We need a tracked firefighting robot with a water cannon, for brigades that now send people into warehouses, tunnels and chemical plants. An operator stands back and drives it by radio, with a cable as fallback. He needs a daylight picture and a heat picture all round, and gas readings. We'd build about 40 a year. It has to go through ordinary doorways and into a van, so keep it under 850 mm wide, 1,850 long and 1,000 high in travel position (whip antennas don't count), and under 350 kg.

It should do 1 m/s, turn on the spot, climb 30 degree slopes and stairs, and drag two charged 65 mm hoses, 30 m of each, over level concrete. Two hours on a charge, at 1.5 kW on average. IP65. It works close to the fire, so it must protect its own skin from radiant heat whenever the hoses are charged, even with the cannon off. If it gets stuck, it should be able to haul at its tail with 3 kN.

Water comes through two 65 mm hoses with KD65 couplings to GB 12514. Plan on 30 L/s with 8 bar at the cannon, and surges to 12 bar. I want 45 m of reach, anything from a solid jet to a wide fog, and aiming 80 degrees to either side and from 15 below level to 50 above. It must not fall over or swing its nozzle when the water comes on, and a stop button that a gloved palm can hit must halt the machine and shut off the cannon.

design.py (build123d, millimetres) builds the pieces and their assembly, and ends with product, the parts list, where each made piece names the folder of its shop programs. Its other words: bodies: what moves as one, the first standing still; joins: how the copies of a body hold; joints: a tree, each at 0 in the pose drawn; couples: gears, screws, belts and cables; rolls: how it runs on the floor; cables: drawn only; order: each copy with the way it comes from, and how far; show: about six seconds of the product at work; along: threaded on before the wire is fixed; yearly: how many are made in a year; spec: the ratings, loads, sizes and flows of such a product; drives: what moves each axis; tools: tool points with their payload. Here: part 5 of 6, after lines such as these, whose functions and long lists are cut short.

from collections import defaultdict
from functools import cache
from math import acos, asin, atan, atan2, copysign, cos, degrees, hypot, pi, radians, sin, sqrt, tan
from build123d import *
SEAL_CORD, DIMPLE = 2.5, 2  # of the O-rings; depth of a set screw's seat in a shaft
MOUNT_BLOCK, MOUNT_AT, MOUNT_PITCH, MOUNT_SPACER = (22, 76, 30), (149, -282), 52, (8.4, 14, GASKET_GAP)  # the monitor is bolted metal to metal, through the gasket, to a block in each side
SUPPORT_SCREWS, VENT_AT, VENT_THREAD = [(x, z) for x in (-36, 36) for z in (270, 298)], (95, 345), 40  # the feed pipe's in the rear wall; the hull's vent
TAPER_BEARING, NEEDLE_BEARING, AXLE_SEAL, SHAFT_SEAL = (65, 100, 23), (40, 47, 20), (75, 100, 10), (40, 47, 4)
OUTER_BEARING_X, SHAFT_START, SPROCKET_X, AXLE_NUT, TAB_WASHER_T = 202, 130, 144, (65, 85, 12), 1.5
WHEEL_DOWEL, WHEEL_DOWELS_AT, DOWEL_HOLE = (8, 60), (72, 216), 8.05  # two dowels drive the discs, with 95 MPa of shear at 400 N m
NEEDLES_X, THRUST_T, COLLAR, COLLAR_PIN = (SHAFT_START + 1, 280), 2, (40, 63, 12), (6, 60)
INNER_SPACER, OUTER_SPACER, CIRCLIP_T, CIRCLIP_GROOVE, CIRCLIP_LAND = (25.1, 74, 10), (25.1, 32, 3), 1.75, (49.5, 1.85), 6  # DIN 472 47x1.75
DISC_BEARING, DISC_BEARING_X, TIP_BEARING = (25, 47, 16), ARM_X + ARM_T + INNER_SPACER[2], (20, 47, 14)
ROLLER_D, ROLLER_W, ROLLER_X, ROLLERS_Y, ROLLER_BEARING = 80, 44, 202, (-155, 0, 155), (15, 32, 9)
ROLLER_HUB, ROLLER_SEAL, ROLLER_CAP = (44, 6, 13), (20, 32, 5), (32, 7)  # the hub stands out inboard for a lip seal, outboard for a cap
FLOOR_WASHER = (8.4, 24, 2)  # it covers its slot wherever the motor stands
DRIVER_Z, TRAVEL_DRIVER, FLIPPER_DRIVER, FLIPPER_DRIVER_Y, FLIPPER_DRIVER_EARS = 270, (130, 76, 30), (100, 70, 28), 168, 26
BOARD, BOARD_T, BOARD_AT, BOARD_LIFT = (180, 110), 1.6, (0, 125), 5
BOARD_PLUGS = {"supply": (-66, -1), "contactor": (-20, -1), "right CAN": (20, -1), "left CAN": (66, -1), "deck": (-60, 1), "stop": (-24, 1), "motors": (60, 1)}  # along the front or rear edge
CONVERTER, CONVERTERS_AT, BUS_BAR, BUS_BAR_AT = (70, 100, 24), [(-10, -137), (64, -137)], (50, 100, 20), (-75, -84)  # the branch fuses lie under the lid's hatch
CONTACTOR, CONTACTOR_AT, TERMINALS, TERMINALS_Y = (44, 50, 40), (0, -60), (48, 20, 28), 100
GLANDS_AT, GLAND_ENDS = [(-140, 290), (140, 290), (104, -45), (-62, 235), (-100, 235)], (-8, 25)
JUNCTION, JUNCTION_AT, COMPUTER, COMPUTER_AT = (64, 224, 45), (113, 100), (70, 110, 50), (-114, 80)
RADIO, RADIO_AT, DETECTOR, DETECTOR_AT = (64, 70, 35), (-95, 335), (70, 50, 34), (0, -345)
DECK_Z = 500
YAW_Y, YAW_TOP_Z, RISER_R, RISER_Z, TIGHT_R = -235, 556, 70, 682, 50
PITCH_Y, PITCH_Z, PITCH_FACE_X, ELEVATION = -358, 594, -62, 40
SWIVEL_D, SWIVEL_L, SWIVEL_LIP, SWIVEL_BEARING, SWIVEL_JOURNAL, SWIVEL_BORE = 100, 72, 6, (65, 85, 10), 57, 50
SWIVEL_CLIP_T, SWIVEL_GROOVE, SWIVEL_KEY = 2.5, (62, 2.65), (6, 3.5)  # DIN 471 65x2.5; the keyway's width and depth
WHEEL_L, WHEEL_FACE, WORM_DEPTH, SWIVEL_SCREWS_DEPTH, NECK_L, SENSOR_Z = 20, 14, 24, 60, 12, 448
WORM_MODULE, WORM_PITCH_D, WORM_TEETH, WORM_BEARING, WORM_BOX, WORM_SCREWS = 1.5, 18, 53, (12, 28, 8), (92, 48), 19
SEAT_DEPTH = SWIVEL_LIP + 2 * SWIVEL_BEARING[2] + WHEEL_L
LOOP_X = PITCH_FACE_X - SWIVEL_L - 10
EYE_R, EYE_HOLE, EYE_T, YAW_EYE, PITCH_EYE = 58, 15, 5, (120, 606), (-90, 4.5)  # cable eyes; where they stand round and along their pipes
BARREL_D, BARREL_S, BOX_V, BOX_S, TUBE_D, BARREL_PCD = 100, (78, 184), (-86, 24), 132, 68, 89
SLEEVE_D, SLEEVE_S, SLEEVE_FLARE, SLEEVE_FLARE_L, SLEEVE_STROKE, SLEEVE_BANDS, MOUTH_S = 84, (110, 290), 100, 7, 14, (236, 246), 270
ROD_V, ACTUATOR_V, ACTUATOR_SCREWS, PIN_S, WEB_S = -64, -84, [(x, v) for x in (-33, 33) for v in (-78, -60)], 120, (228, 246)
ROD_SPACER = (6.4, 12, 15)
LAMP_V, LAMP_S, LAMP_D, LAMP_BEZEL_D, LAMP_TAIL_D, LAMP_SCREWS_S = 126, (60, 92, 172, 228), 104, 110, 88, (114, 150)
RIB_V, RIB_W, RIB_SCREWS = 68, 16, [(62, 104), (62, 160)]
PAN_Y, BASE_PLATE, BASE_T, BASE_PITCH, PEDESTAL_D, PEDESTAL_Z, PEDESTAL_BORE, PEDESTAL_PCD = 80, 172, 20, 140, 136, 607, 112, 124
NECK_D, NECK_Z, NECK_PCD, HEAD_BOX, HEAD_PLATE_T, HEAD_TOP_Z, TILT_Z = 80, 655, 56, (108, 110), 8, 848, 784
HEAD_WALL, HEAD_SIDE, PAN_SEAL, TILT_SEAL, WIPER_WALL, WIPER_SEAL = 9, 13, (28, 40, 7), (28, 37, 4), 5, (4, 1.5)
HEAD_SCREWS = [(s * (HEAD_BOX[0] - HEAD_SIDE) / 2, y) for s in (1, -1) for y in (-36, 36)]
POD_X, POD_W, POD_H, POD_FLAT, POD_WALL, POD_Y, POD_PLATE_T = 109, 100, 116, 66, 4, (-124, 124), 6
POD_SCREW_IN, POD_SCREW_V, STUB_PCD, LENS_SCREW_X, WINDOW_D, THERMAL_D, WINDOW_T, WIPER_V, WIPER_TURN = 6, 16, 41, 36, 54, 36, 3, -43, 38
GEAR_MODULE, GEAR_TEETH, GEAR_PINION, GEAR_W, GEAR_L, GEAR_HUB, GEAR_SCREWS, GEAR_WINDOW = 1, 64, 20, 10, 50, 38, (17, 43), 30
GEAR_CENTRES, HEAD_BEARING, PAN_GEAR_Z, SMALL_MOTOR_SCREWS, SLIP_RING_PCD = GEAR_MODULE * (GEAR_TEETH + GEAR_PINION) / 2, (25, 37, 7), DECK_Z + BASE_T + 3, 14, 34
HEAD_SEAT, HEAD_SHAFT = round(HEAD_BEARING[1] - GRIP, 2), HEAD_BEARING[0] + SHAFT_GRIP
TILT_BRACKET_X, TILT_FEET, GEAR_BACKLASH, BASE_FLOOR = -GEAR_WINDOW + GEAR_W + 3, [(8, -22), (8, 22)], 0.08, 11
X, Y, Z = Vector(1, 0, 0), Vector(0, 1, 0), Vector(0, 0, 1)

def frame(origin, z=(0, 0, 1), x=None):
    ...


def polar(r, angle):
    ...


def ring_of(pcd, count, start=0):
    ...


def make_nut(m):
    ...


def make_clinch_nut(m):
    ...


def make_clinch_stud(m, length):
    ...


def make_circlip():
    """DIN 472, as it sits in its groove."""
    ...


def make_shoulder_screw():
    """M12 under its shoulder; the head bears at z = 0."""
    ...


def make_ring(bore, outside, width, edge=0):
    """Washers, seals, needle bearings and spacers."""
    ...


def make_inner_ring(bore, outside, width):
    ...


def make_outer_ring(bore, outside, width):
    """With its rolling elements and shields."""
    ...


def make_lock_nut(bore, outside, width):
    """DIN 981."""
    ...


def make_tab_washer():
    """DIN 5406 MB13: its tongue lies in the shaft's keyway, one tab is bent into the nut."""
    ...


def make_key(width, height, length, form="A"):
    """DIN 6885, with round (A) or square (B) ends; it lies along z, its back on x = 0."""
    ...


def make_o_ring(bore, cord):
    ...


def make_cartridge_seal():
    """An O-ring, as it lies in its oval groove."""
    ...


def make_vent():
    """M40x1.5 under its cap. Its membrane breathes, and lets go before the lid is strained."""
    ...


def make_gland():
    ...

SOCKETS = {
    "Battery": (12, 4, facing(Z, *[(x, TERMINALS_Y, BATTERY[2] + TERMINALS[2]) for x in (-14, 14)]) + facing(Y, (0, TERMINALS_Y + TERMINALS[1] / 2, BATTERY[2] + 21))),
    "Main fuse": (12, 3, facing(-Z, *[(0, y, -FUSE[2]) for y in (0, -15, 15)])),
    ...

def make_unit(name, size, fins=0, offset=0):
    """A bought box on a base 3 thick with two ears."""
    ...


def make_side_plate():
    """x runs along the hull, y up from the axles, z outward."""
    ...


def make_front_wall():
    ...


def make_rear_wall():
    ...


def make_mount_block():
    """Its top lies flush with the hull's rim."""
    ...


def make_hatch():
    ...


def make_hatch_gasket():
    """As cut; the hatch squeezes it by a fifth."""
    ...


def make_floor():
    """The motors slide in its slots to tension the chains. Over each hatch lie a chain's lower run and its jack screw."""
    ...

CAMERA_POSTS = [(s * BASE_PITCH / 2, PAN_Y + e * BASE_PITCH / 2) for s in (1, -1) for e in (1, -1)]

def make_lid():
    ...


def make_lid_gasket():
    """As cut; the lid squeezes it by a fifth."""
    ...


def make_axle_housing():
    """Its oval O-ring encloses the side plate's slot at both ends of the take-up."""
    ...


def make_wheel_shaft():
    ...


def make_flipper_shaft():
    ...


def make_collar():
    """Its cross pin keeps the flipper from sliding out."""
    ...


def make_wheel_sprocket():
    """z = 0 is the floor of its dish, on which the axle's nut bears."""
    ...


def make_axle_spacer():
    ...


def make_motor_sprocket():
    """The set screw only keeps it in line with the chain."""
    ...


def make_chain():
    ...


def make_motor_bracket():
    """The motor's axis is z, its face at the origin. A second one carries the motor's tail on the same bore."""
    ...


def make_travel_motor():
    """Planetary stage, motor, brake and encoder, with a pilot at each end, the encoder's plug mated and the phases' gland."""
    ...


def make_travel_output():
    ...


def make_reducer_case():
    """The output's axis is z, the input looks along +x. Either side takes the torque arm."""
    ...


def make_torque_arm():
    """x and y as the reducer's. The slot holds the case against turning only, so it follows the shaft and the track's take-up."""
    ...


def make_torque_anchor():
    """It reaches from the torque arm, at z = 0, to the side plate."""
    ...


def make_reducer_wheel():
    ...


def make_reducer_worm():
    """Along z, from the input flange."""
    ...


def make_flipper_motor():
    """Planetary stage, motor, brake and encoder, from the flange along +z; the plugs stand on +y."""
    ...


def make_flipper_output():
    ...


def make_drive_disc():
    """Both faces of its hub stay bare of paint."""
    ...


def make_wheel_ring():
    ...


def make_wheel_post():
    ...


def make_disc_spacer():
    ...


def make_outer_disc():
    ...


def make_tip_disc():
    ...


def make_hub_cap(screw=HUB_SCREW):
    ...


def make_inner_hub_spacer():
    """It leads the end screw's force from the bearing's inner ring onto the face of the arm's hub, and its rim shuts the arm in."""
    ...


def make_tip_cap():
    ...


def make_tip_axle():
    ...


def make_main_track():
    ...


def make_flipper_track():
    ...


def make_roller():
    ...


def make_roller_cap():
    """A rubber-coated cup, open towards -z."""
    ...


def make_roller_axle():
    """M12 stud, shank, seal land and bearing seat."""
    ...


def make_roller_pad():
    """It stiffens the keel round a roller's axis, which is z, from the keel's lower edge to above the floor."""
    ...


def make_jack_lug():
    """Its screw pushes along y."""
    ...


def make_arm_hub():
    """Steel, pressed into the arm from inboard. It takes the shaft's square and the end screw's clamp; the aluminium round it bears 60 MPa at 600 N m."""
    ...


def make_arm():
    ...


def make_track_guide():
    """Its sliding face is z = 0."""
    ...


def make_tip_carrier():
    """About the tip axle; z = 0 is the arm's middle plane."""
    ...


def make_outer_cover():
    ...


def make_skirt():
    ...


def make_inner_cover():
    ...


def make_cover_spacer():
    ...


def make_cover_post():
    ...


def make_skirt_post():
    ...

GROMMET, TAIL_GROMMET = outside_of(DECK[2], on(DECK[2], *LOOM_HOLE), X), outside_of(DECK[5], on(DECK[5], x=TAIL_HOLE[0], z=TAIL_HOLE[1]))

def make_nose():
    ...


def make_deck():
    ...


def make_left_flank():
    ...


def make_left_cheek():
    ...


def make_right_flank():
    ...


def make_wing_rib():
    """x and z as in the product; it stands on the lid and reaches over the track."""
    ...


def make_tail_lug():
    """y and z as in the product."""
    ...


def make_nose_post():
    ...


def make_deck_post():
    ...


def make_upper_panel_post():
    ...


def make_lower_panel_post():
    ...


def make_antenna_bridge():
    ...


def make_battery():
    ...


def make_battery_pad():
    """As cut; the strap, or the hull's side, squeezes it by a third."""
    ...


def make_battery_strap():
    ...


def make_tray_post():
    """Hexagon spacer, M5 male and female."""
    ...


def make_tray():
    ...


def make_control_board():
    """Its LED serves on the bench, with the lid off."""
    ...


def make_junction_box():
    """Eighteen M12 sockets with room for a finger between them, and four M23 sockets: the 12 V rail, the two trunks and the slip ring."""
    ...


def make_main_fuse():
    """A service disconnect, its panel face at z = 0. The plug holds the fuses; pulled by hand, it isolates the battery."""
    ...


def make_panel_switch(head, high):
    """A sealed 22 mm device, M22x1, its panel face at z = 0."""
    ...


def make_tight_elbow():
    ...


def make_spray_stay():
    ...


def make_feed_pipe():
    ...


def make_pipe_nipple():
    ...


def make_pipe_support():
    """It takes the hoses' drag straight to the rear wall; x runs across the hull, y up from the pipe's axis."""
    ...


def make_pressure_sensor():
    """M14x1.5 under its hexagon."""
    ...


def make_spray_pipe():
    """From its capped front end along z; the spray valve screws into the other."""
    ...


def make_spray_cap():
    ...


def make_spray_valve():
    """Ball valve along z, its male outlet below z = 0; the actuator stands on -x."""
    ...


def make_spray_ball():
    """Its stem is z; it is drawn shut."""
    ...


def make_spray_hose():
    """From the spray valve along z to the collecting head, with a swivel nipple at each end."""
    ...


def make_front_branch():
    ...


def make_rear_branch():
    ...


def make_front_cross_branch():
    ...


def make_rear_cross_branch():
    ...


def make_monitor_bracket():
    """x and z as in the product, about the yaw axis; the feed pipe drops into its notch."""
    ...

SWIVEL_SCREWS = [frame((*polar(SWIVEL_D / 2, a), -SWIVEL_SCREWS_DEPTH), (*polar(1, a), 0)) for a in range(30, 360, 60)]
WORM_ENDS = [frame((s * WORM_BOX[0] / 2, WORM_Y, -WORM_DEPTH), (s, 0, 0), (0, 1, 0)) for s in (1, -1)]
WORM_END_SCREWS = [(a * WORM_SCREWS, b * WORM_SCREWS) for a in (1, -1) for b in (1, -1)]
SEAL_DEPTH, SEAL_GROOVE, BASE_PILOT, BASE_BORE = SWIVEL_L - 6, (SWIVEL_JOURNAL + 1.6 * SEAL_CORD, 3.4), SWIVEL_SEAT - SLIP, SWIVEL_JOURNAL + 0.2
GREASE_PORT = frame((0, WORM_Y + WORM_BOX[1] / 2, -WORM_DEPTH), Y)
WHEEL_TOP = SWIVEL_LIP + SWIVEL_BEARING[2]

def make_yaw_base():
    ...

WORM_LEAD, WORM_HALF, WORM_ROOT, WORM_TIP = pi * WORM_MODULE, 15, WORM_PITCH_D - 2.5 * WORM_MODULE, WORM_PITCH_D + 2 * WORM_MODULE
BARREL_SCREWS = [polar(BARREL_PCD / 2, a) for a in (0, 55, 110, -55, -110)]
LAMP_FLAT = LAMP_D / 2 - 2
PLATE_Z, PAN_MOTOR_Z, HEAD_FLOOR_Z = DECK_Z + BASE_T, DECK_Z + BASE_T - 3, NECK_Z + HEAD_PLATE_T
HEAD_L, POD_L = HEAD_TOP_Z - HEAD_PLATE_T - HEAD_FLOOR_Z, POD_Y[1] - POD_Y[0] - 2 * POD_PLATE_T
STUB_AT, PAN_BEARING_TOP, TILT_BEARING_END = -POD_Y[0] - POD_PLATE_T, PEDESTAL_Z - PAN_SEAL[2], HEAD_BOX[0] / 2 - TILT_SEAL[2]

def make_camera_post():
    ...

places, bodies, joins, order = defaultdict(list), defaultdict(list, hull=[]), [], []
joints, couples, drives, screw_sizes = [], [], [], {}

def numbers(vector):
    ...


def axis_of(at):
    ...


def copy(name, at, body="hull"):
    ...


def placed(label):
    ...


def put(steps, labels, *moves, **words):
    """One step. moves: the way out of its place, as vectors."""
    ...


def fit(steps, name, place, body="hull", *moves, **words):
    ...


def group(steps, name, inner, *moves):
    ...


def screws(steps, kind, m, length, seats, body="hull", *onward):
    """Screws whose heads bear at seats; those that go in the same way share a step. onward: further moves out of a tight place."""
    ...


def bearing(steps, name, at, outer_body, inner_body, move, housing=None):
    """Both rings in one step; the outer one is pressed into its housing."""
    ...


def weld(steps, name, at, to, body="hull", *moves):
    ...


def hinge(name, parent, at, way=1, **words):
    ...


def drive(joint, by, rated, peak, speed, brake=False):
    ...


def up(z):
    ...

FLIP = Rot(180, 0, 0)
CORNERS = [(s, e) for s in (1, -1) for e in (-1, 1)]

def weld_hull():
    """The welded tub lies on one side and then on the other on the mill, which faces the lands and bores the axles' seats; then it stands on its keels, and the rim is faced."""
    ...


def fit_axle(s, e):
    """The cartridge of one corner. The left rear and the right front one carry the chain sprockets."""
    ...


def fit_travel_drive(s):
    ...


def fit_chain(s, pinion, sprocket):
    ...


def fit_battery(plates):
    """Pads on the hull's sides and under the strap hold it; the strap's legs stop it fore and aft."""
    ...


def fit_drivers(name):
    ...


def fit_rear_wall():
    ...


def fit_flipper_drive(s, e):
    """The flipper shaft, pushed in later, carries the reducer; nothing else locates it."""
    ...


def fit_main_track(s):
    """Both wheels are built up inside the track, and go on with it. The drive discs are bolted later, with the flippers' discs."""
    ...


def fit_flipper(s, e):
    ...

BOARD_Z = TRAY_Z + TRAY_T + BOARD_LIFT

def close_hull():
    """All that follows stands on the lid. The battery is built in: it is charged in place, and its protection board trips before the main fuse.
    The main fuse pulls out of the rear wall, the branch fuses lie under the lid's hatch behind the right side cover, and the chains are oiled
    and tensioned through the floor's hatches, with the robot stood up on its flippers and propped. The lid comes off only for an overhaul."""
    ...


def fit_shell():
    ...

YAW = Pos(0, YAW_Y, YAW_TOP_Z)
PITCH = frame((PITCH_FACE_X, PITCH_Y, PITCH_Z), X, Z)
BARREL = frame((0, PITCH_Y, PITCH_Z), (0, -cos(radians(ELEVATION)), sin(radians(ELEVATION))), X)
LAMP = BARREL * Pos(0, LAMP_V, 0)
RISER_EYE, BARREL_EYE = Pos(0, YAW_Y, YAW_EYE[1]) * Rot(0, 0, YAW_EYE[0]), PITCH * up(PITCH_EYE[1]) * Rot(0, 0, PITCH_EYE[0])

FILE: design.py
def fit_swivel(steps, name, at, fixed, spigot, travel, way):
    """Housing, bearings and worm wheel, all slid on from the spigot's free end, then the worm and motor from the side."""
    free, worm_body, inner = axis_of(at) * -1, f"{name} worm", []
    housing = fit(inner, "Swivel housing", at, fixed)
    fit(inner, "Weather seal", at * up(-SWIVEL_LIP / 2), fixed, free * -20)
    screws(inner, "Set screw", 8, 10, [at * GREASE_PORT], fixed)  # it plugs the port through which the worm is greased
    rings = [bearing(inner, "Swivel bearing", at * up(-WHEEL_TOP), fixed, name, free * 80, housing)[1]]
    group(steps, f"{name} housing", inner, free * 90)
    wheel = fit(steps, "Worm wheel", at, name, free * 70)
    fit(steps, "Swivel key", at * Pos(SWIVEL_BEARING[0] / 2 - SWIVEL_KEY[1], 0, -WHEEL_TOP - WHEEL_L / 2), name, free * 70)  # shut in between the bearings
    rings.append(bearing(steps, "Swivel bearing", at * up(-SEAT_DEPTH), fixed, name, free * 50, housing)[1])
    joins.extend([ring, spigot, "press"] for ring in rings)
    joins.append([fit(steps, "Swivel circlip", at * up(-SEAT_DEPTH - SWIVEL_CLIP_T) * Rot(0, 0, 180), name, free * 40), spigot, "snap"])  # it bears the water's thrust, 3.1 kN at 12 bar
    motor, cap = (at * end for end in WORM_ENDS)
    centre = motor * up(-WORM_BOX[0] / 2)
    worm = fit(steps, "Worm", centre, worm_body, axis_of(motor) * 100, lead=round(WORM_LEAD, 3), at=numbers(centre.position))
    for end in (motor, cap):
        joins.append([bearing(steps, "Worm bearing", end * up(-WORM_BEARING[2]), fixed, worm_body, axis_of(end) * 20, housing)[1], worm, "press"])
    joins.append([fit(steps, "Encoder magnet", cap * up(-3), worm_body, axis_of(cap) * 15), worm, "glue"])
    fit(steps, "Worm encoder", cap, fixed, axis_of(cap) * 15)
    by = put(steps, [copy("Swivel motor", motor, fixed), copy("Swivel motor shaft", motor, worm_body)], axis_of(motor) * 20)
    screws(steps, "Cap screw", 4, 12, [end * Pos(*p, 5) for end in (motor, cap) for p in WORM_END_SCREWS], fixed)
    hinge(name, fixed, at, way, range=travel)
    hinge(worm_body, fixed, centre)
    couples.append({"follows": worm_body, "drive": name, "ratio": -WORM_TEETH * way * WORM_HAND, "between": [worm, wheel]})
    drive(name, by, 45, 65, 24, True)  # no brake: the worm locks itself


WORM_HAND = -1


def line_eye(steps, eye, body):
    at = placed(eye) * Pos(EYE_R, 0, EYE_T)
    joins.append([fit(steps, "Eye grommet", at, body, axis_of(at) * 10), eye, "snap"])


def pin_swivel(steps, at, body, reach=0):
    """Six screws clamp the housing to the base and carry the water's thrust; with them out, the joint comes off whole."""
    for seat in SWIVEL_SCREWS:
        screws(steps, "Countersunk screw", 5, 14, [at * seat], body, *[axis_of(at * seat) * reach] * bool(reach))


def fit_monitor():
    monitor, barrel, lamp, jet = [], [], [], axis_of(BARREL)
    spigot = fit(monitor, "Spigot", YAW, "yaw")
    riser = weld(monitor, "Riser", frame((0, YAW_Y, YAW_TOP_Z + NECK_L), -Y, Z), [spigot], "yaw", Z * 30)
    across = Vector(0, PITCH_Y - YAW_Y, PITCH_Z - RISER_Z).normalized()
    riser_eye = weld(monitor, "Cable eye", RISER_EYE, [riser], "yaw", RISER_EYE.x_axis.direction * 20)
    bend = weld(monitor, "Tight elbow", frame((LOOP_X, YAW_Y, RISER_Z), (-X).cross(across), -X), [riser], "yaw", X * -30)
    link = weld(monitor, "Link pipe", frame(Vector(LOOP_X - TIGHT_R, YAW_Y, RISER_Z) + across * TIGHT_R, across), [bend], "yaw", across * 30)
    bend = weld(monitor, "Tight elbow", frame((LOOP_X, PITCH_Y, PITCH_Z), X.cross(across), -X), [link], "yaw", across * 30)
    weld(monitor, "Pitch base", PITCH, [bend], "yaw", X * 30)
    line_eye(monitor, riser_eye, "yaw")
    fit(monitor, "Swivel seal", PITCH * up(-SEAL_DEPTH), "yaw", X * 40)
    fit_swivel(monitor, "yaw", YAW, "hull", spigot, [-90, 90], 1)

    spigot = fit(barrel, "Spigot", PITCH, "pitch")
    barrel_eye = weld(barrel, "Cable eye", BARREL_EYE, [spigot], "pitch", BARREL_EYE.x_axis.direction * 20)
    bend = weld(barrel, "Tight elbow", frame((-TIGHT_R, PITCH_Y, PITCH_Z), X.cross(jet), X), [spigot], "pitch", X * 30)
    weld(barrel, "Nozzle tube", BARREL, [bend], "pitch", jet * 30)
    line_eye(barrel, barrel_eye, "pitch")
    fit(barrel, "Nozzle housing", BARREL, "pitch", jet * 210)
    screws(barrel, "Cap screw", 4, 16, [BARREL * Pos(*p, BARREL_S[0] - 8) * FLIP for p in BARREL_SCREWS], "pitch")
    fit(barrel, "Sleeve seal", BARREL * up(249.7), "pitch", jet * 40)
    fit(barrel, "Baffle", BARREL, "pitch", jet * 60)
    fit(barrel, "Sleeve", BARREL, "sleeve", jet * 210)
    fit(barrel, "Rod spacer", pin := BARREL * frame((0, -SLEEVE_D / 2, PIN_S), -Y), "sleeve", axis_of(pin) * 55)
    by = put(barrel, [copy("Sleeve actuator", BARREL, "pitch"), copy("Actuator rod", BARREL, "sleeve")], jet * -60)
    screws(barrel, "Cap screw", 5, 14, [BARREL * Pos(*p, BARREL_S[0] - 6) * FLIP for p in ACTUATOR_SCREWS], "pitch")
    screws(barrel, "Cap screw", 6, 35, [pin * up(ROD_SPACER[2] + 14)], "sleeve", axis_of(pin) * 15)
    fit_swivel(barrel, "pitch", PITCH, "yaw", spigot, [-20 - ELEVATION, 60 - ELEVATION], -1)
    joints.append({"name": "sleeve", "type": "slide", "on": "pitch", "moves": "sleeve", "at": numbers((BARREL * up(PIN_S)).position), "axis": numbers(jet), "range": [-SLEEVE_STROKE, 0]})
    drive("sleeve", by, 300, 500, 5, True)  # no brake: its screw locks itself

    fit(lamp, "Lamp body", LAMP, "pitch")
    tail = fit(lamp, "Lamp tail", LAMP, "pitch", jet * -25)
    joins.append([fit(lamp, "Lamp grommet", LAMP * up(LAMP_S[0]) * FLIP, "pitch", jet * -20), tail, "snap"])
    fit(lamp, "Lamp module", LAMP, "pitch", jet * 100)
    fit(lamp, "Lamp bezel", LAMP, "pitch", jet * 60)
    fit(lamp, "Lamp bracket", BARREL, "pitch", BARREL.y_axis.direction * -20)
    screws(lamp, "Button screw", 5, 10, [BARREL * frame((-5, LAMP_V - LAMP_FLAT - 3, s), -Y) for s in LAMP_SCREWS_S], "pitch")
    group(barrel, "lamp", lamp, BARREL.y_axis.direction * 40)
    screws(barrel, "Button screw", 5, 14, [BARREL * frame((RIB_W / 2 + 3, *p), X) for p in RIB_SCREWS], "pitch")
    group(monitor, "barrel", barrel, X * 40)
    pin_swivel(monitor, PITCH, "yaw")
    group(order, "monitor", monitor, Z * 60)
    pin_swivel(order, YAW, "hull", 30)


PAN = Pos(0, PAN_Y)
TILT_MOTOR = frame((TILT_BRACKET_X + 3, PAN_Y, TILT_Z - GEAR_CENTRES), -X, Y)
PAN_MOTOR = Pos(0, PAN_Y - GEAR_CENTRES, PAN_MOTOR_Z) * Rot(0, 0, 180)


def pod_frame(s):
    return frame((s * POD_X, PAN_Y - STUB_AT, TILT_Z), Y, X * s)


def fit_head_motor(steps, name, at, body):
    """Gearmotor, its two screws and its pinion."""
    way, turning, turned = axis_of(at), f"{name} pinion", at * Rot(0, 0, 180 / GEAR_PINION)
    by = put(steps, [copy("Head motor", at, body), copy("Head motor shaft", turned, turning)], way * -40)
    screws(steps, "Button screw", 3, 8, [at * Pos(x, 0, 3) for x in (-SMALL_MOTOR_SCREWS, SMALL_MOTOR_SCREWS)], body)
    seat = turned * up(6)
    pinion = fit(steps, "Head pinion", seat, turning, way * 30)
    screws(steps, "Set screw", 3, 5, [seat * frame((0, 7.5, GEAR_W + 4), Y)], turning)
    hinge(turning, body, at)
    drive(name, by, 6, 12, 40, True)
    return pinion


def fit_pod(head, s, tube):
    """The stub takes its seal and bearing while the housing is open for an anvil, then slides into the head; its flange drives the seal home over a forked shim."""
    at, steps, front_steps = pod_frame(s), [], []
    fit(steps, "Camera housing", at, "tilt")
    stub = frame((0, PAN_Y, TILT_Z), X * s, Y)
    shaft = fit(steps, "Tilt stub", stub, "tilt", X * -s * 20)
    screws(steps, "Countersunk screw", 4, 8, [stub * Pos(*p, HEAD_BOX[0] / 2 + 1) * FLIP for p in ring_of(STUB_PCD, 4, 45)], "tilt")
    joins.append([fit(steps, "Tilt seal", stub * up(TILT_BEARING_END), "pan", X * -s * 55), tube, "press"])
    joins.append([bearing(steps, "Head bearing", stub * up(TILT_BEARING_END - HEAD_BEARING[2]), "pan", "tilt", X * -s * 55)[1], shaft, "press"])
    kind, face = "Thermal" if s > 0 else "Zoom", at * up(-POD_PLATE_T)
    front = fit(front_steps, f"{kind} front", at, "tilt")
    joins.append([fit(front_steps, f"{kind} window", face, "tilt", Y * -20), front, "glue"])
    fit(front_steps, f"{kind} camera", at * up(2 * POD_SCREW_IN), "tilt", Y * 30)
    screws(front_steps, "Cap screw", 3, 10, [at * Pos(x, 0, 2 * POD_SCREW_IN + 3) for x in (-LENS_SCREW_X, LENS_SCREW_X)], "tilt")
    if s < 0:
        pivot = face * Pos(0, WIPER_V, 2) * Rot(0, 0, -WIPER_TURN)
        seat = pivot * up(WIPER_WALL - 2)
        fit(front_steps, "Wiper seal", seat * up(-1), "tilt", Y * 30)
        by = put(front_steps, [copy("Wiper motor", seat, "tilt"), copy("Wiper shaft", pivot, "wiper")], Y * 130)
        joins.append([by[0], front, "glue"])
        joins.append([fit(front_steps, "Wiper", pivot, "wiper", Y * -20), by[1], "press"])
        hinge("wiper", "tilt", pivot, range=[0, 2 * WIPER_TURN])
        drive("wiper", by, 0.3, 0.6, 120)
    group(steps, f"{kind.lower()} front", front_steps, Y * -120)
    fit(steps, "Housing back", at * up(POD_L) * FLIP, "tilt", Y * 30)
    screws(steps, "Button screw", 4, 10, [at * frame((-POD_W / 2, v, z), -X) for v in (POD_SCREW_V, -POD_SCREW_V) for z in (POD_SCREW_IN, POD_L - POD_SCREW_IN)], "tilt")
    group(head, f"{kind.lower()} housing", steps, X * s * 70)


def fit_camera():
    camera, head, motor, base = [], [], [], []
    neck = fit(head, "Neck", PAN, "pan")
    fit(head, "Head floor", PAN * up(NECK_Z), "pan", Z * 20)
    screws(head, "Countersunk screw", 5, 18, [PAN * Pos(*p, HEAD_FLOOR_Z) for p in ring_of(NECK_PCD, 4, 45)], "pan")
    bracket = fit(motor, "Tilt bracket", PAN * up(HEAD_FLOOR_Z), "pan")
    joins.append([fit(motor, "Head grommet", PAN * up(HEAD_FLOOR_Z + 3), "pan", Z * 20), bracket, "snap"])
    tilt_pinion = fit_head_motor(motor, "tilt", TILT_MOTOR, "pan")
    group(head, "tilt motor", motor, Z * 20)
    screws(head, "Cap screw", 4, 10, [PAN * Pos(*p, HEAD_FLOOR_Z + 3) for p in TILT_FEET], "pan")
    tube = fit(head, "Head box", PAN * up(HEAD_FLOOR_Z), "pan", Z * 120)
    screws(head, "Button screw", 4, 16, [PAN * Pos(*p, NECK_Z) * FLIP for p in HEAD_SCREWS], "pan")
    hub = frame((-GEAR_WINDOW, PAN_Y, TILT_Z), X, Y)
    tilt_gear = fit(head, "Head gear", hub, "tilt", Z * 110)
    joins.append([fit(head, "Wire bush", hub * frame((0, GEAR_HUB / 2 - 6, GEAR_WINDOW), Y), "tilt", Z * 20), tilt_gear, "press"])
    for s in (1, -1):
        fit_pod(head, s, tube)
    set_screw = lambda z: frame((0, HEAD_SHAFT / 2 - DIMPLE + 8, z), Y)
    screws(head, "Set screw", 5, 8, [hub * set_screw(z) for z in GEAR_SCREWS], "tilt")
    fit(head, "Head cap", PAN * up(HEAD_FLOOR_Z + HEAD_L), "pan", Z * 20)
    screws(head, "Button screw", 4, 16, [PAN * Pos(*p, HEAD_TOP_Z) for p in HEAD_SCREWS], "pan")

    pedestal = fit(camera, "Pedestal", PAN)
    _, upper_ring = bearing(camera, "Head bearing", PAN * up(PAN_BEARING_TOP - HEAD_BEARING[2]), "hull", "pan", Z * 30, pedestal)
    joins.append([fit(camera, "Pan seal", PAN * up(PAN_BEARING_TOP), "hull", Z * 20), pedestal, "press"])
    group(camera, "head", head, Z * 100)  # a tubular anvil backs the upper bearing through the empty lower seat
    _, lower_ring = bearing(camera, "Head bearing", PAN * up(PAN_GEAR_Z + GEAR_L), "hull", "pan", Z * -80, pedestal)  # the ram bears on both rings
    joins.extend([ring, neck, "press"] for ring in (upper_ring, lower_ring))
    pan_gear = fit(camera, "Head gear", PAN * up(PAN_GEAR_Z), "pan", Z * -70)
    screws(camera, "Set screw", 5, 8, [PAN * up(PAN_GEAR_Z) * set_screw(GEAR_SCREWS[0])], "pan")
    screws(camera, "Set screw", 8, 10, [PAN * frame((0, PEDESTAL_D / 2, PAN_GEAR_Z + GEAR_SCREWS[0]), Y)])
    fit(base, "Camera base", PAN * up(DECK_Z))
    pan_pinion = fit_head_motor(base, "pan", PAN_MOTOR, "hull")
    _, rotor = put(base, [copy("Slip ring", PAN * up(DECK_Z)), copy("Slip ring rotor", PAN * up(DECK_Z), "pan")], Z * -40)
    screws(base, "Cap screw", 3, 10, [PAN * Pos(*p, DECK_Z - 2.5) * FLIP for p in ring_of(SLIP_RING_PCD, 3, -90)])
    sleeve = fit(base, "Slip ring sleeve", PAN * up(PAN_GEAR_Z + 4), "pan", Z * 20)
    joins.extend([sleeve, other, "press"] for other in (rotor, neck))
    group(camera, "camera base", base, Z * -40)
    screws(camera, "Cap screw", 5, 20, [PAN * Pos(*p, PLATE_Z - BASE_FLOOR) * FLIP for p in ring_of(PEDESTAL_PCD, 4, 45)])
    group(order, "camera", camera, Z * 70)
    for s in (1, -1):
        screws(order, "Cap screw", 8, 25, [Pos(*p, DECK_Z + BASE_FLOOR) for p in CAMERA_POSTS if p[0] * s > 0], "hull", Z * 10, X * s * 150)
    hinge("pan", "hull", PAN * up(PEDESTAL_Z))  # endless, through the slip ring
    hinge("tilt", "pan", hub * up(GEAR_WINDOW), -1, range=[-90, 90])
    for name, pinion, gear in (("pan", pan_pinion, pan_gear), ("tilt", tilt_pinion, tilt_gear)):
        couples.append({"follows": f"{name} pinion", "drive": name, "ratio": -GEAR_TEETH / GEAR_PINION, "between": [pinion, gear]})


def build():
    plates = weld_hull()
    sprockets = {corner: fit_axle(*corner) for corner in CORNERS}
    fit_battery(plates)
    pinions = {s: fit_travel_drive(s) for s in (1, -1)}
    fit_drivers("Travel driver")
    for corner in CORNERS:
        fit_flipper_drive(*corner)
    fit_drivers("Flipper driver")
    fit_rear_wall()
    for s in (1, -1):
        fit_main_track(s)
    for corner in CORNERS:
        fit_flipper(*corner)
    for s in (1, -1):
        fit_chain(s, pinions[s], sprockets[s, s])
    close_hull()
    fit_shell()
    fit_monitor()
    fit_camera()


build()


# ---------------------------------------------------------------- cables
def socket(label, k=0, kind=None):
    _, length, seats = SOCKETS[kind or label.rpartition("-")[0]]
    return placed(label) * seats[k] * up(length)


def back_of(label, z, x=0, y=0):
    """Where leads leave a unit against its z."""
    return placed(label) * Pos(x, y, z) * FLIP


def board(name):
    x, side = BOARD_PLUGS[name]
    return frame((BOARD_AT[0] + x, BOARD_AT[1] + side * BOARD[1] / 2, BOARD_Z + BOARD_T + 4), Y * side)


def gland(k, outside=False):
    return placed(f"Gland-{k}") * up(GLAND_ENDS[1]) if outside else back_of(f"Gland-{k}", GLAND_ENDS[0])


def grommet(k, outside=False):
    return GROMMET * Pos(*polar(6.5, 60 * k)) * (up(3) if outside else up(-5) * FLIP)


def arch(k, station):
    """The slack for the yaw axis rises from the grommet, bows over and drops through the riser's eye."""
    radial, across = polar(3, 45 + 90 * k)
    return RISER_EYE * Pos(EYE_R + 38, across, EYE_T) * Rot(0, -90 * station, 0) * Pos(38 - radial, 0)


def pitch_tie(k, moving=False):
    """The slack for the pitch axis loops out from the riser's eye, and back through the barrel's."""
    return BARREL_EYE * Pos(EYE_R, 4.6 * k - 2.3, -2) if moving else frame((PITCH_FACE_X - 56, YAW_Y - 10, PITCH_Z - 12 + 6 * k), -Y)


def neck_way(k, z):
    return Pos(0, PAN_Y, z) * Pos(*polar(2.4, 90 * k))


def tilt_tie(k, moving=False):
    return Pos(*polar(2.6, 120 * k), 0) * frame((0, PAN_Y, TILT_Z + GEAR_HUB / 2 + 2), -Z) if moving else Pos(5 - 5 * k, PAN_Y + 36, TILT_Z + 20)


SLEEVED = "#e3262d silicone"  # in a heat sleeve

def cable(d, *runs, finish="black rubber"):
    """A run lies on one body: (body, start, straight length, corners..., straight length, end), or (body, place). Between runs the cable is free."""
    through = []
    for body, start, *way in runs:
        marks = [(start.position, axis_of(start))]
        if way:
            lead, *corners, tail, end = way
            points = [start.position, (start * up(lead)).position, *map(Vector, corners), (end * up(tail)).position, end.position]
            legs = [b - a for a, b in zip(points, points[1:])]
            turns = [0, *(tan(radians(a.get_angle(b)) / 2) + 1e-9 for a, b in zip(legs, legs[1:])), 0]
            for k in range(1, len(points) - 1):
                radius = min(6 * d, *(legs[j].length / (turns[j] + turns[j + 1]) for j in (k - 1, k)))
                before, after, reach = legs[k - 1].normalized(), legs[k].normalized(), radius * turns[k]
                middle = points[k] + (after - before) * (reach / 2 / (1 + 1 / hypot(1, turns[k])))
                marks += [(points[k] - before * reach, before), *[(middle, (before + after).normalized())] * (turns[k] > 0.3), (points[k] + after * reach, after)]
            marks.append((end.position, -axis_of(end)))
        through += [[body, numbers(at), numbers(heading)] for k, (at, heading) in enumerate(marks) if not k or (at - marks[k - 1][0]).length > 0.5]
    return {"d": d, "finish": finish, "through": through}


# Rails
#   48 V, 200 A, 350 A peak: battery (behind its own protection board), main fuse in its pull-out isolator, contactor and bus bar, by flat flexible copper links 7 thick on M8 studs; from there each behind a branch fuse,
#     the two travel drivers (40 A, 100 A peak, 6 mm2), the four flipper drivers (12 A, 30 A peak, 1.5 mm2) and the winch (25 A, 2.5 mm2): 345 A if all peak at once
#   48 V, 20 A: charging socket, the battery's fused charging plug
#   48 V, 15 A: main fuse, key switch, the bus bar's third pole, both converters
#   24 V, 25 A: converter, the control board's 15 A fuse, its branch fuses. Each channel of the stop button drops one of two relays in series, which feed
#     the motor bridges and the contactor's coil; only the valve's bridge stays live, and shuts the water off
#     The junction box's electronic fuses trip before the board's, which so open only when the board or a trunk has failed
#   12 V, 10 A: converter, the junction box's 20 A M23 inlet; from there, each on a fuse of its own, the computer (2.1 A, and 0.2 for the body camera), the radio (1.3 A),
#     the head's cameras (0.7 A), the spray valve (0.4 A), gas and pressure sensor (0.2 A): 4.8 A in all. It stays live at a stop, so the sprayers go on running
# Loads and inputs
#   travel and flipper motors: their drivers, one cable for the phases, one for encoder and brake; the reducers' encoders go to the same drivers; CAN from the board
#   the board lies in the middle of the CAN bus; it ends in the two rear flipper drivers, and only these have their 120 ohm switched in
#   yaw and pitch motors (2.5 A, limited to 3.7 A), sleeve, valve, pan and tilt motors (limited to 1.4 A): the board's bridges, by the motors trunk and the junction box
#   absolute encoders of yaw, pitch, pan and tilt, gas and pressure sensor, spray valve: RS-485 in the deck trunk
#   lamp, headlamps, beacon, pan and tilt brakes, wiper and the winch's relay: the board's switched outputs, by the deck trunk and the junction box
#   the slip ring's ten ways end on an M23 socket: 12 V (2), tilt motor (2), RS-485 (2), the encoder's 24 V, brake, wiper and their common plus
#   each camera has an Ethernet lead of its own to the computer, and that sends to the radio or down the tether
#   A lead that passes a gland, a grommet or the neck gets its plug after it is threaded
# Keep-outs that the controller holds, from the absolute encoders
#   the cameras stay level while the yaw is beyond -45; the nozzle stays above a raised front flipper
#   before the valve opens the rear flippers are set down, and the valve is throttled to 8 bar at the pressure sensor
#   unless the valve is shut, the yaw passes 30 either way only with the nozzle 20 or more up: so even a step to 12 bar tips with 800 N m at most, against 1100 of weight
cables = [
    cable(7, ("hull", socket("Battery-1"), 21, (3, 232, 273), (-104, 286, 317), 9, socket("Main fuse-1")), finish="red rubber"),  # battery plus
    cable(7, ("hull", socket("Main fuse-1", 1), 4, (-111, 294, 248), (-94, 86, 269), (-104, 10, 254), 18, socket("Contactor-1")), finish="red rubber"),  # fuse to contactor
    cable(7, ("hull", socket("Contactor-1", 2), 33, 10, socket("Bus bar-1", 2)), finish="red rubber"),  # contactor to bus bar
    cable(7, ("hull", socket("Battery-1", 1), 14, (-15, 35, 290), 8, socket("Bus bar-1", 8))),  # battery minus
    cable(12, ("hull", socket("Travel driver-2", 3), 41, (-94, 44, 203), (-127, 68, 273), (-114, 192, 257), 92, socket("Travel motor-1", 0, "Phases"))),  # left travel motor
    cable(12, ("hull", socket("Travel driver-1", 3), 41, (94, -44, 203), (128, -67, 272), (114, -193, 260), 90, socket("Travel motor-2", 0, "Phases"))),  # right travel motor
    cable(10, ("hull", socket("Bus bar-1", 1), 6, 6, socket("Travel driver-1"))),  # travel supply, left
    cable(10, ("hull", socket("Bus bar-1", 6), 13, 17, socket("Travel driver-2"))),  # travel supply, right
    cable(6, ("hull", back_of("Charging socket-1", -48), 9, (-14, 242, 290), 5, socket("Battery-1", 2))),  # charging
    cable(8, ("hull", board("deck"), 45, (-127, 282, 289), 10, gland(2)), ("hull", gland(2, True), 19, 77, socket("Junction box-1", 3, "Trunk"))),  # deck trunk
    cable(8, ("hull", board("motors"), 14, (76, 234, 297), 42, gland(3)), ("hull", gland(3, True), 50, 30, socket("Junction box-1", 1, "Trunk"))),  # motors trunk
    cable(7, ("hull", socket("Bus bar-1"), 9, (95, 70, 299), 95, gland(1)), ("hull", gland(1, True), 2, 27, socket("Winch-1"))),  # winch supply
    cable(6, ("hull", socket("Bus bar-1", 11), 14, (-80, -260, 298), 7, socket("24 V converter-1"))),  # 24 V converter's feed
    cable(6, ("hull", socket("Bus bar-1", 10), 90, (0, -245, 303), 30, socket("12 V converter-1"))),  # 12 V converter's feed
    cable(6, ("hull", socket("24 V converter-1", 1), 6, (-10, -44, 308), (-35, 3, 310), 5, board("supply"))),  # 24 V rail
    cable(6, ("hull", socket("12 V converter-1", 1), 9, (85, -56, 290), 14, gland(4)), ("hull", gland(4, True), 48, 19, socket("Junction box-1", 0, "Trunk"))),  # 12 V rail
    cable(6, ("hull", socket("Bus bar-1", 3), 2, (79, -75, 312), (107, -76, 315), 19, socket("Flipper driver-1"))),  # left front flipper supply
    cable(6, ("hull", socket("Flipper driver-1", 5), 19, 7, socket("Flipper motor-1"))),  # left front flipper motor
    cable(5, ("hull", socket("Flipper driver-1", 6), 9, (117, -89, 254), 6, socket("Flipper motor-1", 1))),  # its encoder and brake
    cable(6, ("hull", socket("Bus bar-1", 7), 17, (93, 70, 314), 16, socket("Flipper driver-2"))),  # left rear flipper supply
    cable(6, ("hull", socket("Flipper driver-2", 4), 19, 7, socket("Flipper motor-2"))),  # left rear flipper motor
    cable(5, ("hull", socket("Flipper driver-2", 3), 14, 8, socket("Flipper motor-2", 1))),  # its encoder and brake
    cable(6, ("hull", socket("Bus bar-1", 9), 14, 16, socket("Flipper driver-3"))),  # right front flipper supply
    cable(6, ("hull", socket("Flipper driver-3", 4), 19, 7, socket("Flipper motor-3"))),  # right front flipper motor
    cable(5, ("hull", socket("Flipper driver-3", 3), 14, 8, socket("Flipper motor-3", 1))),  # its encoder and brake
    cable(6, ("hull", socket("Bus bar-1", 4), 17, (-123, -46, 309), (-114, 110, 306), 22, socket("Flipper driver-4"))),  # right rear flipper supply
    cable(6, ("hull", socket("Flipper driver-4", 5), 19, 7, socket("Flipper motor-4"))),  # right rear flipper motor
    cable(5, ("hull", socket("Flipper driver-4", 6), 8, (-118, 88, 256), 5, socket("Flipper motor-4", 1))),  # its encoder and brake
    cable(5, ("hull", socket("Travel driver-2", 4), 18, (-92, 145, 254), 25, socket("Travel motor-1"))),  # left travel encoder and brake
    cable(5, ("hull", socket("Travel driver-1", 4), 14, (92, -134, 255), 25, socket("Travel motor-2"))),  # right travel encoder and brake
    cable(4, ("hull", socket("Flipper driver-1", 3), 17, (89, -244, 148), 22, socket("Reducer case-1"))),  # left front flipper angle
    cable(4, ("hull", socket("Flipper driver-2", 5), 11, (117, 238, 222), (116, 243, 202), 38, socket("Reducer case-2"))),  # left rear flipper angle
    cable(4, ("hull", socket("Flipper driver-3", 5), 11, (-116, -239, 220), (-116, -243, 202), 38, socket("Reducer case-3"))),  # right front flipper angle
    cable(4, ("hull", socket("Flipper driver-4", 3), 17, (-89, 244, 148), 22, socket("Reducer case-4"))),  # right rear flipper angle
    cable(5, ("hull", board("stop"), 30, 20, gland(5)), ("hull", gland(5, True), 9, 7, back_of("Stop button-1", -48))),  # stop button, both channels
    cable(5, ("hull", back_of("Tether socket-1", -48), 2, (-102, 326, 302), 17, gland(6)), ("hull", gland(6, True), 20, (-120, 190, 370), 20, socket("Computer-1"))),  # tether
    cable(4, ("hull", socket("Main fuse-1", 2), 11, (-94, 368, 291), (92, 359, 293), 13, back_of("Key switch-1", -48, 4)), finish="red rubber"),  # fuse to key switch
    cable(4, ("hull", back_of("Key switch-1", -48, -4), 21, (-94, 266, 299), (-109, -48, 315), 21, socket("Bus bar-1", 5)), finish="red rubber"),  # key switch to bus bar
    cable(4, ("hull", board("contactor"), 6, 5, socket("Contactor-1", 1))),  # contactor coil
    cable(4, ("hull", socket("Flipper driver-1", 1), 20, 18, socket("Travel driver-1", 2))),  # CAN, left
    cable(4, ("hull", socket("Travel driver-1", 1), 18, 20, socket("Flipper driver-2", 2))),  # CAN, left
    cable(4, ("hull", board("left CAN"), 4, (72, 47, 308), (111, -50, 306), (117, -165, 304), 14, socket("Flipper driver-1", 2))),  # CAN, left
    cable(4, ("hull", socket("Flipper driver-3", 2), 12, (-111, -67, 307), 11, socket("Travel driver-2", 1))),  # CAN, right
    cable(4, ("hull", socket("Travel driver-2", 2), 18, 20, socket("Flipper driver-4", 1))),  # CAN, right
    cable(4, ("hull", board("right CAN"), 15, (-103, -30, 308), (-109, -166, 303), 10, socket("Flipper driver-3", 1))),  # CAN, right
    cable(6, ("hull", socket("Junction box-1", 13), 10, (50, 100, 433), (-84, 139, 393), 63, socket("Computer-1", 2))),  # computer's supply and RS-485
    cable(6, ("hull", socket("Junction box-1", 2, "Trunk"), 9, (58, 118, 425), 12, back_of("Slip ring-1", -30, 5))),  # slip ring
    cable(4, ("hull", back_of("Slip ring-1", -30, -4, 4), 7, 26, socket("Computer-1", 4))),  # zoom camera's Ethernet
    cable(4, ("hull", back_of("Slip ring-1", -30, -4, -4), 6, (-81, 19, 379), 26, socket("Computer-1", 5))),  # thermal camera's Ethernet
    cable(4, ("hull", socket("Junction box-1", 12), 12, (104, 217, 396), 2, socket("Spray valve-1"))),  # spray valve
    cable(4, ("hull", socket("Junction box-1", 15), 9, (60, 140, 394), (-26, 213, 417), 6, socket("Radio-1", 1))),  # radio's supply
    cable(5, ("hull", socket("Computer-1", 1), 30, (-120, 235, 350), 20, socket("Radio-1"))),  # radio's Ethernet
    cable(3, ("hull", socket("Radio-1", 4), 13, (4, 353, 435), 10, back_of("Antenna-1", -8))),  # antenna
    cable(3, ("hull", socket("Radio-1", 3), 10, (-7, 383, 415), 8, back_of("Antenna-2", -8))),  # antenna
    cable(3, ("hull", socket("Radio-1", 2), 15, (-117, 386, 362), 5, back_of("Antenna-3", -8))),  # antenna
    cable(4, ("hull", socket("Junction box-1", 14), 18, (81, 159, 436), 8, back_of("Beacon base-1", 0))),  # beacon
    cable(5, ("hull", socket("Junction box-1", 16), 10, (77, 207, 432), 26, TAIL_GROMMET * up(-5) * FLIP), ("hull", TAIL_GROMMET * up(3), 2, 17, socket("Valve-1"))),  # valve
    cable(4, ("hull", socket("Junction box-1", 17), 29, (108, 438, 342), 12, socket("Winch-1", 1))),  # winch relay
    cable(4, ("hull", socket("Junction box-1", 11), 31, (23, 1, 459), 24, socket("Head motor-2"))),  # pan motor
    cable(4, ("hull", socket("Junction box-1", 7), 14, (74, -108, 366), 2, socket("Gas detector-1"))),  # gas sensor
    cable(4, ("hull", socket("Junction box-1", 8), 32, 5, socket("Pressure sensor-1"))),  # pressure sensor
    cable(4, ("hull", socket("Junction box-1", 2), 19, (135, -200, 390), (110, -423, 362), 26, back_of("Headlamp-1", -30))),  # left headlamp
    cable(4, ("hull", socket("Junction box-1", 4), 14, (37, -238, 370), (-76, -411, 354), 7, back_of("Headlamp-2", -30))),  # right headlamp
    cable(4, ("hull", socket("Computer-1", 3), 9, (-152, -8, 363), (-152, -151, 371), (-113, -344, 363), 166, socket("Body camera-1"))),  # body camera
    cable(4, ("hull", socket("Junction box-1"), 40, 9, grommet(0)), ("hull", grommet(0, True), 20, 21, socket("Swivel motor-1")), finish=SLEEVED),  # yaw motor
    cable(4, ("hull", socket("Junction box-1", 1), 13, (75, -29, 418), 17, grommet(5)), ("hull", grommet(5, True), 17, 20, socket("Worm encoder-1")), finish=SLEEVED),  # yaw encoder
    cable(4, ("hull", socket("Junction box-1", 3), 12, (60, 22, 386), 8, grommet(2)),
          ("hull", grommet(2, True)),
          ("hull", arch(2, 0)),
          ("yaw", arch(2, 1)),
          ("yaw", arch(2, 2), 22, (-108, -200, 582), 22, pitch_tie(0) * FLIP),
          ("pitch", pitch_tie(0, True), 13, 10, back_of("Lamp module-1", LAMP_S[0] - 3)),
          ("pitch", LAMP * up(LAMP_S[1] + 12)), finish=SLEEVED),  # lamp
    cable(4, ("hull", socket("Junction box-1", 9), 11, 41, grommet(3)),
          ("hull", grommet(3, True)),
          ("hull", arch(1, 0)),
          ("yaw", arch(1, 1)),
          ("yaw", arch(1, 2), 19, (-104, -196, 589), 22, pitch_tie(1) * FLIP),
          ("pitch", pitch_tie(1, True), 6, (-30, -283, 596), (-16, -294, 558), 22, socket("Sleeve actuator-1")), finish=SLEEVED),  # sleeve actuator
    cable(4, ("hull", socket("Junction box-1", 6), 12, (39, 10, 391), 7, grommet(4)),
          ("hull", grommet(4, True)),
          ("hull", arch(0, 0)),
          ("yaw", arch(0, 1)),
          ("yaw", arch(0, 2), 3, (-32, -178, 591), (-47, -191, 579), (-132, -347, 649), 18, socket("Swivel motor-2")), finish=SLEEVED),  # pitch motor
    cable(4, ("hull", socket("Junction box-1", 10), 59, 11, grommet(1)),
          ("hull", grommet(1, True)),
          ("hull", arch(3, 0)),
          ("yaw", arch(3, 1)),
          ("yaw", arch(3, 2), 34, (-64, -192, 570), (-120, -258, 570), (-120, -322, 535), 23, socket("Worm encoder-2")), finish=SLEEVED),  # pitch encoder
    cable(3, ("pan", neck_way(0, PLATE_Z + 16)), ("pan", neck_way(0, HEAD_FLOOR_Z + 4), 4, 4, socket("Head motor-1"))),  # tilt motor
    cable(3, ("pan", neck_way(1, PLATE_Z + 16)),
          ("pan", neck_way(1, HEAD_FLOOR_Z + 4), 2, 11, tilt_tie(0) * FLIP),
          ("tilt", tilt_tie(0, True), 23, 52, socket("Thermal camera-1"))),  # thermal camera
    cable(3, ("pan", neck_way(2, PLATE_Z + 16)),
          ("pan", neck_way(2, HEAD_FLOOR_Z + 4), 13, (-3, 103, 742), 2, tilt_tie(1) * FLIP),
          ("tilt", tilt_tie(1, True), 3, (-5, 75, 781), 16, socket("Zoom camera-1"))),  # zoom camera
    cable(3, ("pan", neck_way(3, PLATE_Z + 16)),
          ("pan", neck_way(3, HEAD_FLOOR_Z + 4), 2, (0, 74, 684), (-10, 100, 734), 2, tilt_tie(2) * FLIP),
          ("tilt", tilt_tie(2, True), 2, (3, 79, 783), (-15, 82, 780), (-60, 82, 790), (-82, 52, 754), (-90, 42, 749), 6, placed("Wiper motor-1") * up(44))),  # wiper
]


def copies(name, piece):
    return [at * piece for at in places[name]]


if __name__ == "__main__":
    assembly = Compound(children=[
        *copies("Floor", make_floor()),  # Floor
        *copies("Side plate", make_side_plate()),  # Side plate
        *copies("Rear wall", make_rear_wall()),  # Rear wall
        *copies("Front wall", make_front_wall()),  # Front wall
        *copies("Mount block", make_mount_block()),  # Mount block
        *copies("Skirt post", make_skirt_post()),  # Skirt post
        *copies("Roller pad", make_roller_pad()),  # Roller pad
        *copies("Jack lug", make_jack_lug()),  # Jack lug
        *copies("Upper panel post", make_upper_panel_post()),  # Upper panel post
        *copies("Lower panel post", make_lower_panel_post()),  # Lower panel post
        *copies("Axle housing", make_axle_housing()),  # Axle housing
        *copies("Axle bearing outer ring", make_outer_ring(*TAPER_BEARING)),  # Axle bearing outer ring
        *copies("Axle bearing inner ring", make_inner_ring(*TAPER_BEARING)),  # Axle bearing inner ring
        *copies("Axle seal", make_ring(*AXLE_SEAL, 0.5)),  # Axle seal
        *copies("Wheel shaft", make_wheel_shaft()),  # Wheel shaft
        *copies("Needle bearing", make_ring(*NEEDLE_BEARING, 0.5)),  # Needle bearing
        *copies("Shaft seal", make_ring(*SHAFT_SEAL, 0.3)),  # Shaft seal
        *copies("Wheel dowel", make_ring(0, *WHEEL_DOWEL, 0.5)),  # Wheel dowel
        *copies("Cartridge seal", make_cartridge_seal()),  # Cartridge seal
        *copies("Axle spacer", make_axle_spacer()),  # Axle spacer
        *copies("Tab washer", make_tab_washer()),  # Tab washer
        *copies("Axle nut", make_lock_nut(*AXLE_NUT)),  # Axle nut
        *copies("Wheel sprocket", make_wheel_sprocket()),  # Wheel sprocket
        *copies("Battery", make_battery()),  # Battery
        *copies("Battery strap", make_battery_strap()),  # Battery strap
        *copies("Clinch nut M6", make_clinch_nut(6)),  # Clinch nut M6
        *copies("Clinch nut M5", make_clinch_nut(5)),  # Clinch nut M5
        *copies("Clinch nut M4", make_clinch_nut(4)),  # Clinch nut M4
        *copies("Battery pad", make_battery_pad()),  # Battery pad
        *copies("Contactor", make_unit("Contactor", CONTACTOR)),  # Contactor
        *copies("Main fuse", make_main_fuse()),  # Main fuse
        *copies("Tray post", make_tray_post()),  # Tray post
        *copies("Travel motor", make_travel_motor()),  # Travel motor
        *copies("Travel motor shaft", make_travel_output()),  # Travel motor shaft
        *copies("Motor bracket", make_motor_bracket()),  # Motor bracket
        *copies("Motor sprocket", make_motor_sprocket()),  # Motor sprocket
        *copies("Floor washer", make_ring(*FLOOR_WASHER)),  # Floor washer
        *copies("Chain", make_chain()),  # Chain
        *copies("Travel driver", make_unit("Travel driver", TRAVEL_DRIVER, fins=9)),  # Travel driver
        *copies("Flipper driver", make_unit("Flipper driver", FLIPPER_DRIVER, fins=7, offset=FLIPPER_DRIVER_EARS)),  # Flipper driver
        *copies("Charging socket", make_panel_switch(28, 20)),  # Charging socket
        *copies("Switch nut", make_ring(22, 29, 5, 0.5)),  # Switch nut
        *copies("Stop button", make_panel_switch(40, 32)),  # Stop button
        *copies("Key switch", make_panel_switch(24, 24)),  # Key switch
        *copies("Tether socket", make_panel_switch(28, 20)),  # Tether socket
        *copies("Gland", make_gland()),  # Gland
        *copies("Reducer case", make_reducer_case()),  # Reducer case
        *copies("Reducer wheel", make_reducer_wheel()),  # Reducer wheel
        *copies("Reducer worm", make_reducer_worm()),  # Reducer worm
        *copies("Torque arm", make_torque_arm()),  # Torque arm
        *copies("Torque anchor", make_torque_anchor()),  # Torque anchor
        *copies("Shoulder screw", make_shoulder_screw()),  # Shoulder screw
        *copies("Flipper motor", make_flipper_motor()),  # Flipper motor
        *copies("Flipper motor shaft", make_flipper_output()),  # Flipper motor shaft
        *copies("Roller axle", make_roller_axle()),  # Roller axle
        *copies("Lock nut M12", make_nut(12)),  # Lock nut M12
        *copies("Roller", make_roller()),  # Roller
        *copies("Roller bearing outer ring", make_outer_ring(*ROLLER_BEARING)),  # Roller bearing outer ring
        *copies("Roller bearing inner ring", make_inner_ring(*ROLLER_BEARING)),  # Roller bearing inner ring
        *copies("Roller washer", make_ring(6.4, 18, 1.6)),  # Roller washer
        *copies("Roller seal", make_ring(*ROLLER_SEAL, 0.3)),  # Roller seal
        *copies("Roller cap", make_roller_cap()),  # Roller cap
        *copies("Main track", make_main_track()),  # Main track
        *copies("Wheel ring", make_wheel_ring()),  # Wheel ring
        *copies("Wheel post", make_wheel_post()),  # Wheel post
        *copies("Drive disc", make_drive_disc()),  # Drive disc
        *copies("Skirt", make_skirt()),  # Skirt
        *copies("Disc spacer", make_disc_spacer()),  # Disc spacer
        *copies("Thrust washer", make_ring(40.2, 60, THRUST_T)),  # Thrust washer
        *copies("Shaft collar", make_collar()),  # Shaft collar
        *copies("Collar pin", make_ring(3.6, *COLLAR_PIN, 0.4)),  # Collar pin
        *copies("Flipper shaft", make_flipper_shaft()),  # Flipper shaft
        *copies("Flipper key", make_key(10, 8, 80)),  # Flipper key
        *copies("Arm", make_arm()),  # Arm
        *copies("Arm hub", make_arm_hub()),  # Arm hub
        *copies("Track guide", make_track_guide()),  # Track guide
        *copies("Tip carrier", make_tip_carrier()),  # Tip carrier
        *copies("Tip bearing outer ring", make_outer_ring(*TIP_BEARING)),  # Tip bearing outer ring
        *copies("Tip bearing inner ring", make_inner_ring(*TIP_BEARING)),  # Tip bearing inner ring
        *copies("Circlip", make_circlip()),  # Circlip
        *copies("Tip axle", make_tip_axle()),  # Tip axle
        *copies("Tip disc", make_tip_disc()),  # Tip disc
        *copies("Tip cap", make_tip_cap()),  # Tip cap
        *copies("Cover spacer", make_cover_spacer()),  # Cover spacer
        *copies("Inner cover", make_inner_cover()),  # Inner cover
        *copies("Cover post", make_cover_post()),  # Cover post
        *copies("Flipper track", make_flipper_track()),  # Flipper track
        *copies("Inner hub spacer", make_inner_hub_spacer()),  # Inner hub spacer
        *copies("Outer disc", make_outer_disc()),  # Outer disc
        *copies("Disc bearing outer ring", make_outer_ring(*DISC_BEARING)),  # Disc bearing outer ring
        *copies("Disc bearing inner ring", make_inner_ring(*DISC_BEARING)),  # Disc bearing inner ring
        *copies("Outer hub spacer", make_ring(*OUTER_SPACER)),  # Outer hub spacer
        *copies("Hub cap", make_hub_cap()),  # Hub cap
        *copies("Outer cover", make_outer_cover()),  # Outer cover
        *copies("Tray", make_tray()),  # Tray
        *copies("Clinch stud", make_clinch_stud(4, 10)),  # Clinch stud
        *copies("24 V converter", make_unit("24 V converter", CONVERTER, fins=5)),  # 24 V converter
        *copies("12 V converter", make_unit("12 V converter", CONVERTER, fins=5)),  # 12 V converter
        *copies("Bus bar", make_unit("Bus bar", BUS_BAR)),  # Bus bar
        *copies("Nut M4", make_nut(4)),  # Nut M4
        *copies("Board spacer", make_ring(3.2, 6, BOARD_LIFT)),  # Board spacer
        *copies("Control board", make_control_board()),  # Control board
        *copies("Lid gasket", make_lid_gasket()),  # Lid gasket
        *copies("Mount spacer", make_ring(*MOUNT_SPACER)),  # Mount spacer
        *copies("Lid", make_lid()),  # Lid
        *copies("Hatch gasket", make_hatch_gasket()),  # Hatch gasket
        *copies("Hatch", make_hatch()),  # Hatch
        *copies("Nose post", make_nose_post()),  # Nose post
        *copies("Deck post", make_deck_post()),  # Deck post
        *copies("Tail lug", make_tail_lug()),  # Tail lug
        *copies("Wing rib", make_wing_rib()),  # Wing rib
        *copies("Camera post", make_camera_post()),  # Camera post
        *copies("Vent", make_vent()),  # Vent
        *copies("Vent nut", make_ring(VENT_THREAD, 47, 5, 0.5)),  # Vent nut
        *copies("Junction box", make_junction_box()),  # Junction box
        *copies("Computer", make_unit("Computer", COMPUTER, fins=5)),  # Computer
        *copies("Radio", make_unit("Radio", RADIO, fins=5)),  # Radio
        *copies("Gas detector", make_unit("Gas detector", DETECTOR)),  # Gas detector
        *copies("Monitor bracket", make_monitor_bracket()),  # Monitor bracket
        *copies("Yaw base", make_yaw_base()),  # Yaw base
        *copies("Tight elbow", make_tight_elbow()),  # Tight elbow
        *copies("Feed pipe", make_feed_pipe()),  # Feed pipe
        *copies("Pipe support", make_pipe_support()),  # Pipe support
        *copies("Pipe nipple", make_pipe_nipple()),  # Pipe nipple
        *copies("Spray stay", make_spray_stay()),  # Spray stay
        *copies("Spray pipe", make_spray_pipe()),  # Spray pipe
        *copies("Spray cap", make_spray_cap()),  # Spray cap
        *copies("Front branch", make_front_branch()),  # Front branch
        *copies("Rear branch", make_rear_branch()),  # Rear branch
        *copies("Front cross branch", make_front_cross_branch()),  # Front cross branch
        *copies("Rear cross branch", make_rear_cross_branch()),  # Rear cross branch
        *copies("Spray valve", make_spray_valve()),  # Spray valve
        *copies("Spray ball", make_spray_ball()),  # Spray ball
        *copies("Spray hose", make_spray_hose()),  # Spray hose
        *copies("Swivel seal", make_o_ring(SWIVEL_JOURNAL - 0.5, SEAL_CORD)),  # Swivel seal
        *copies("Pressure sensor", make_pressure_sensor()),  # Pressure sensor
        *copies("Lock nut M8", make_nut(8)),  # Lock nut M8
        *copies("Antenna bridge", make_antenna_bridge()),  # Antenna bridge
        *copies("Deck", make_deck()),  # Deck
        *copies("Left flank", make_left_flank()),  # Left flank
        *copies("Right flank", make_right_flank()),  # Right flank
        *copies("Nose", make_nose()),  # Nose
        *copies("Left cheek", make_left_cheek()),  # Left cheek
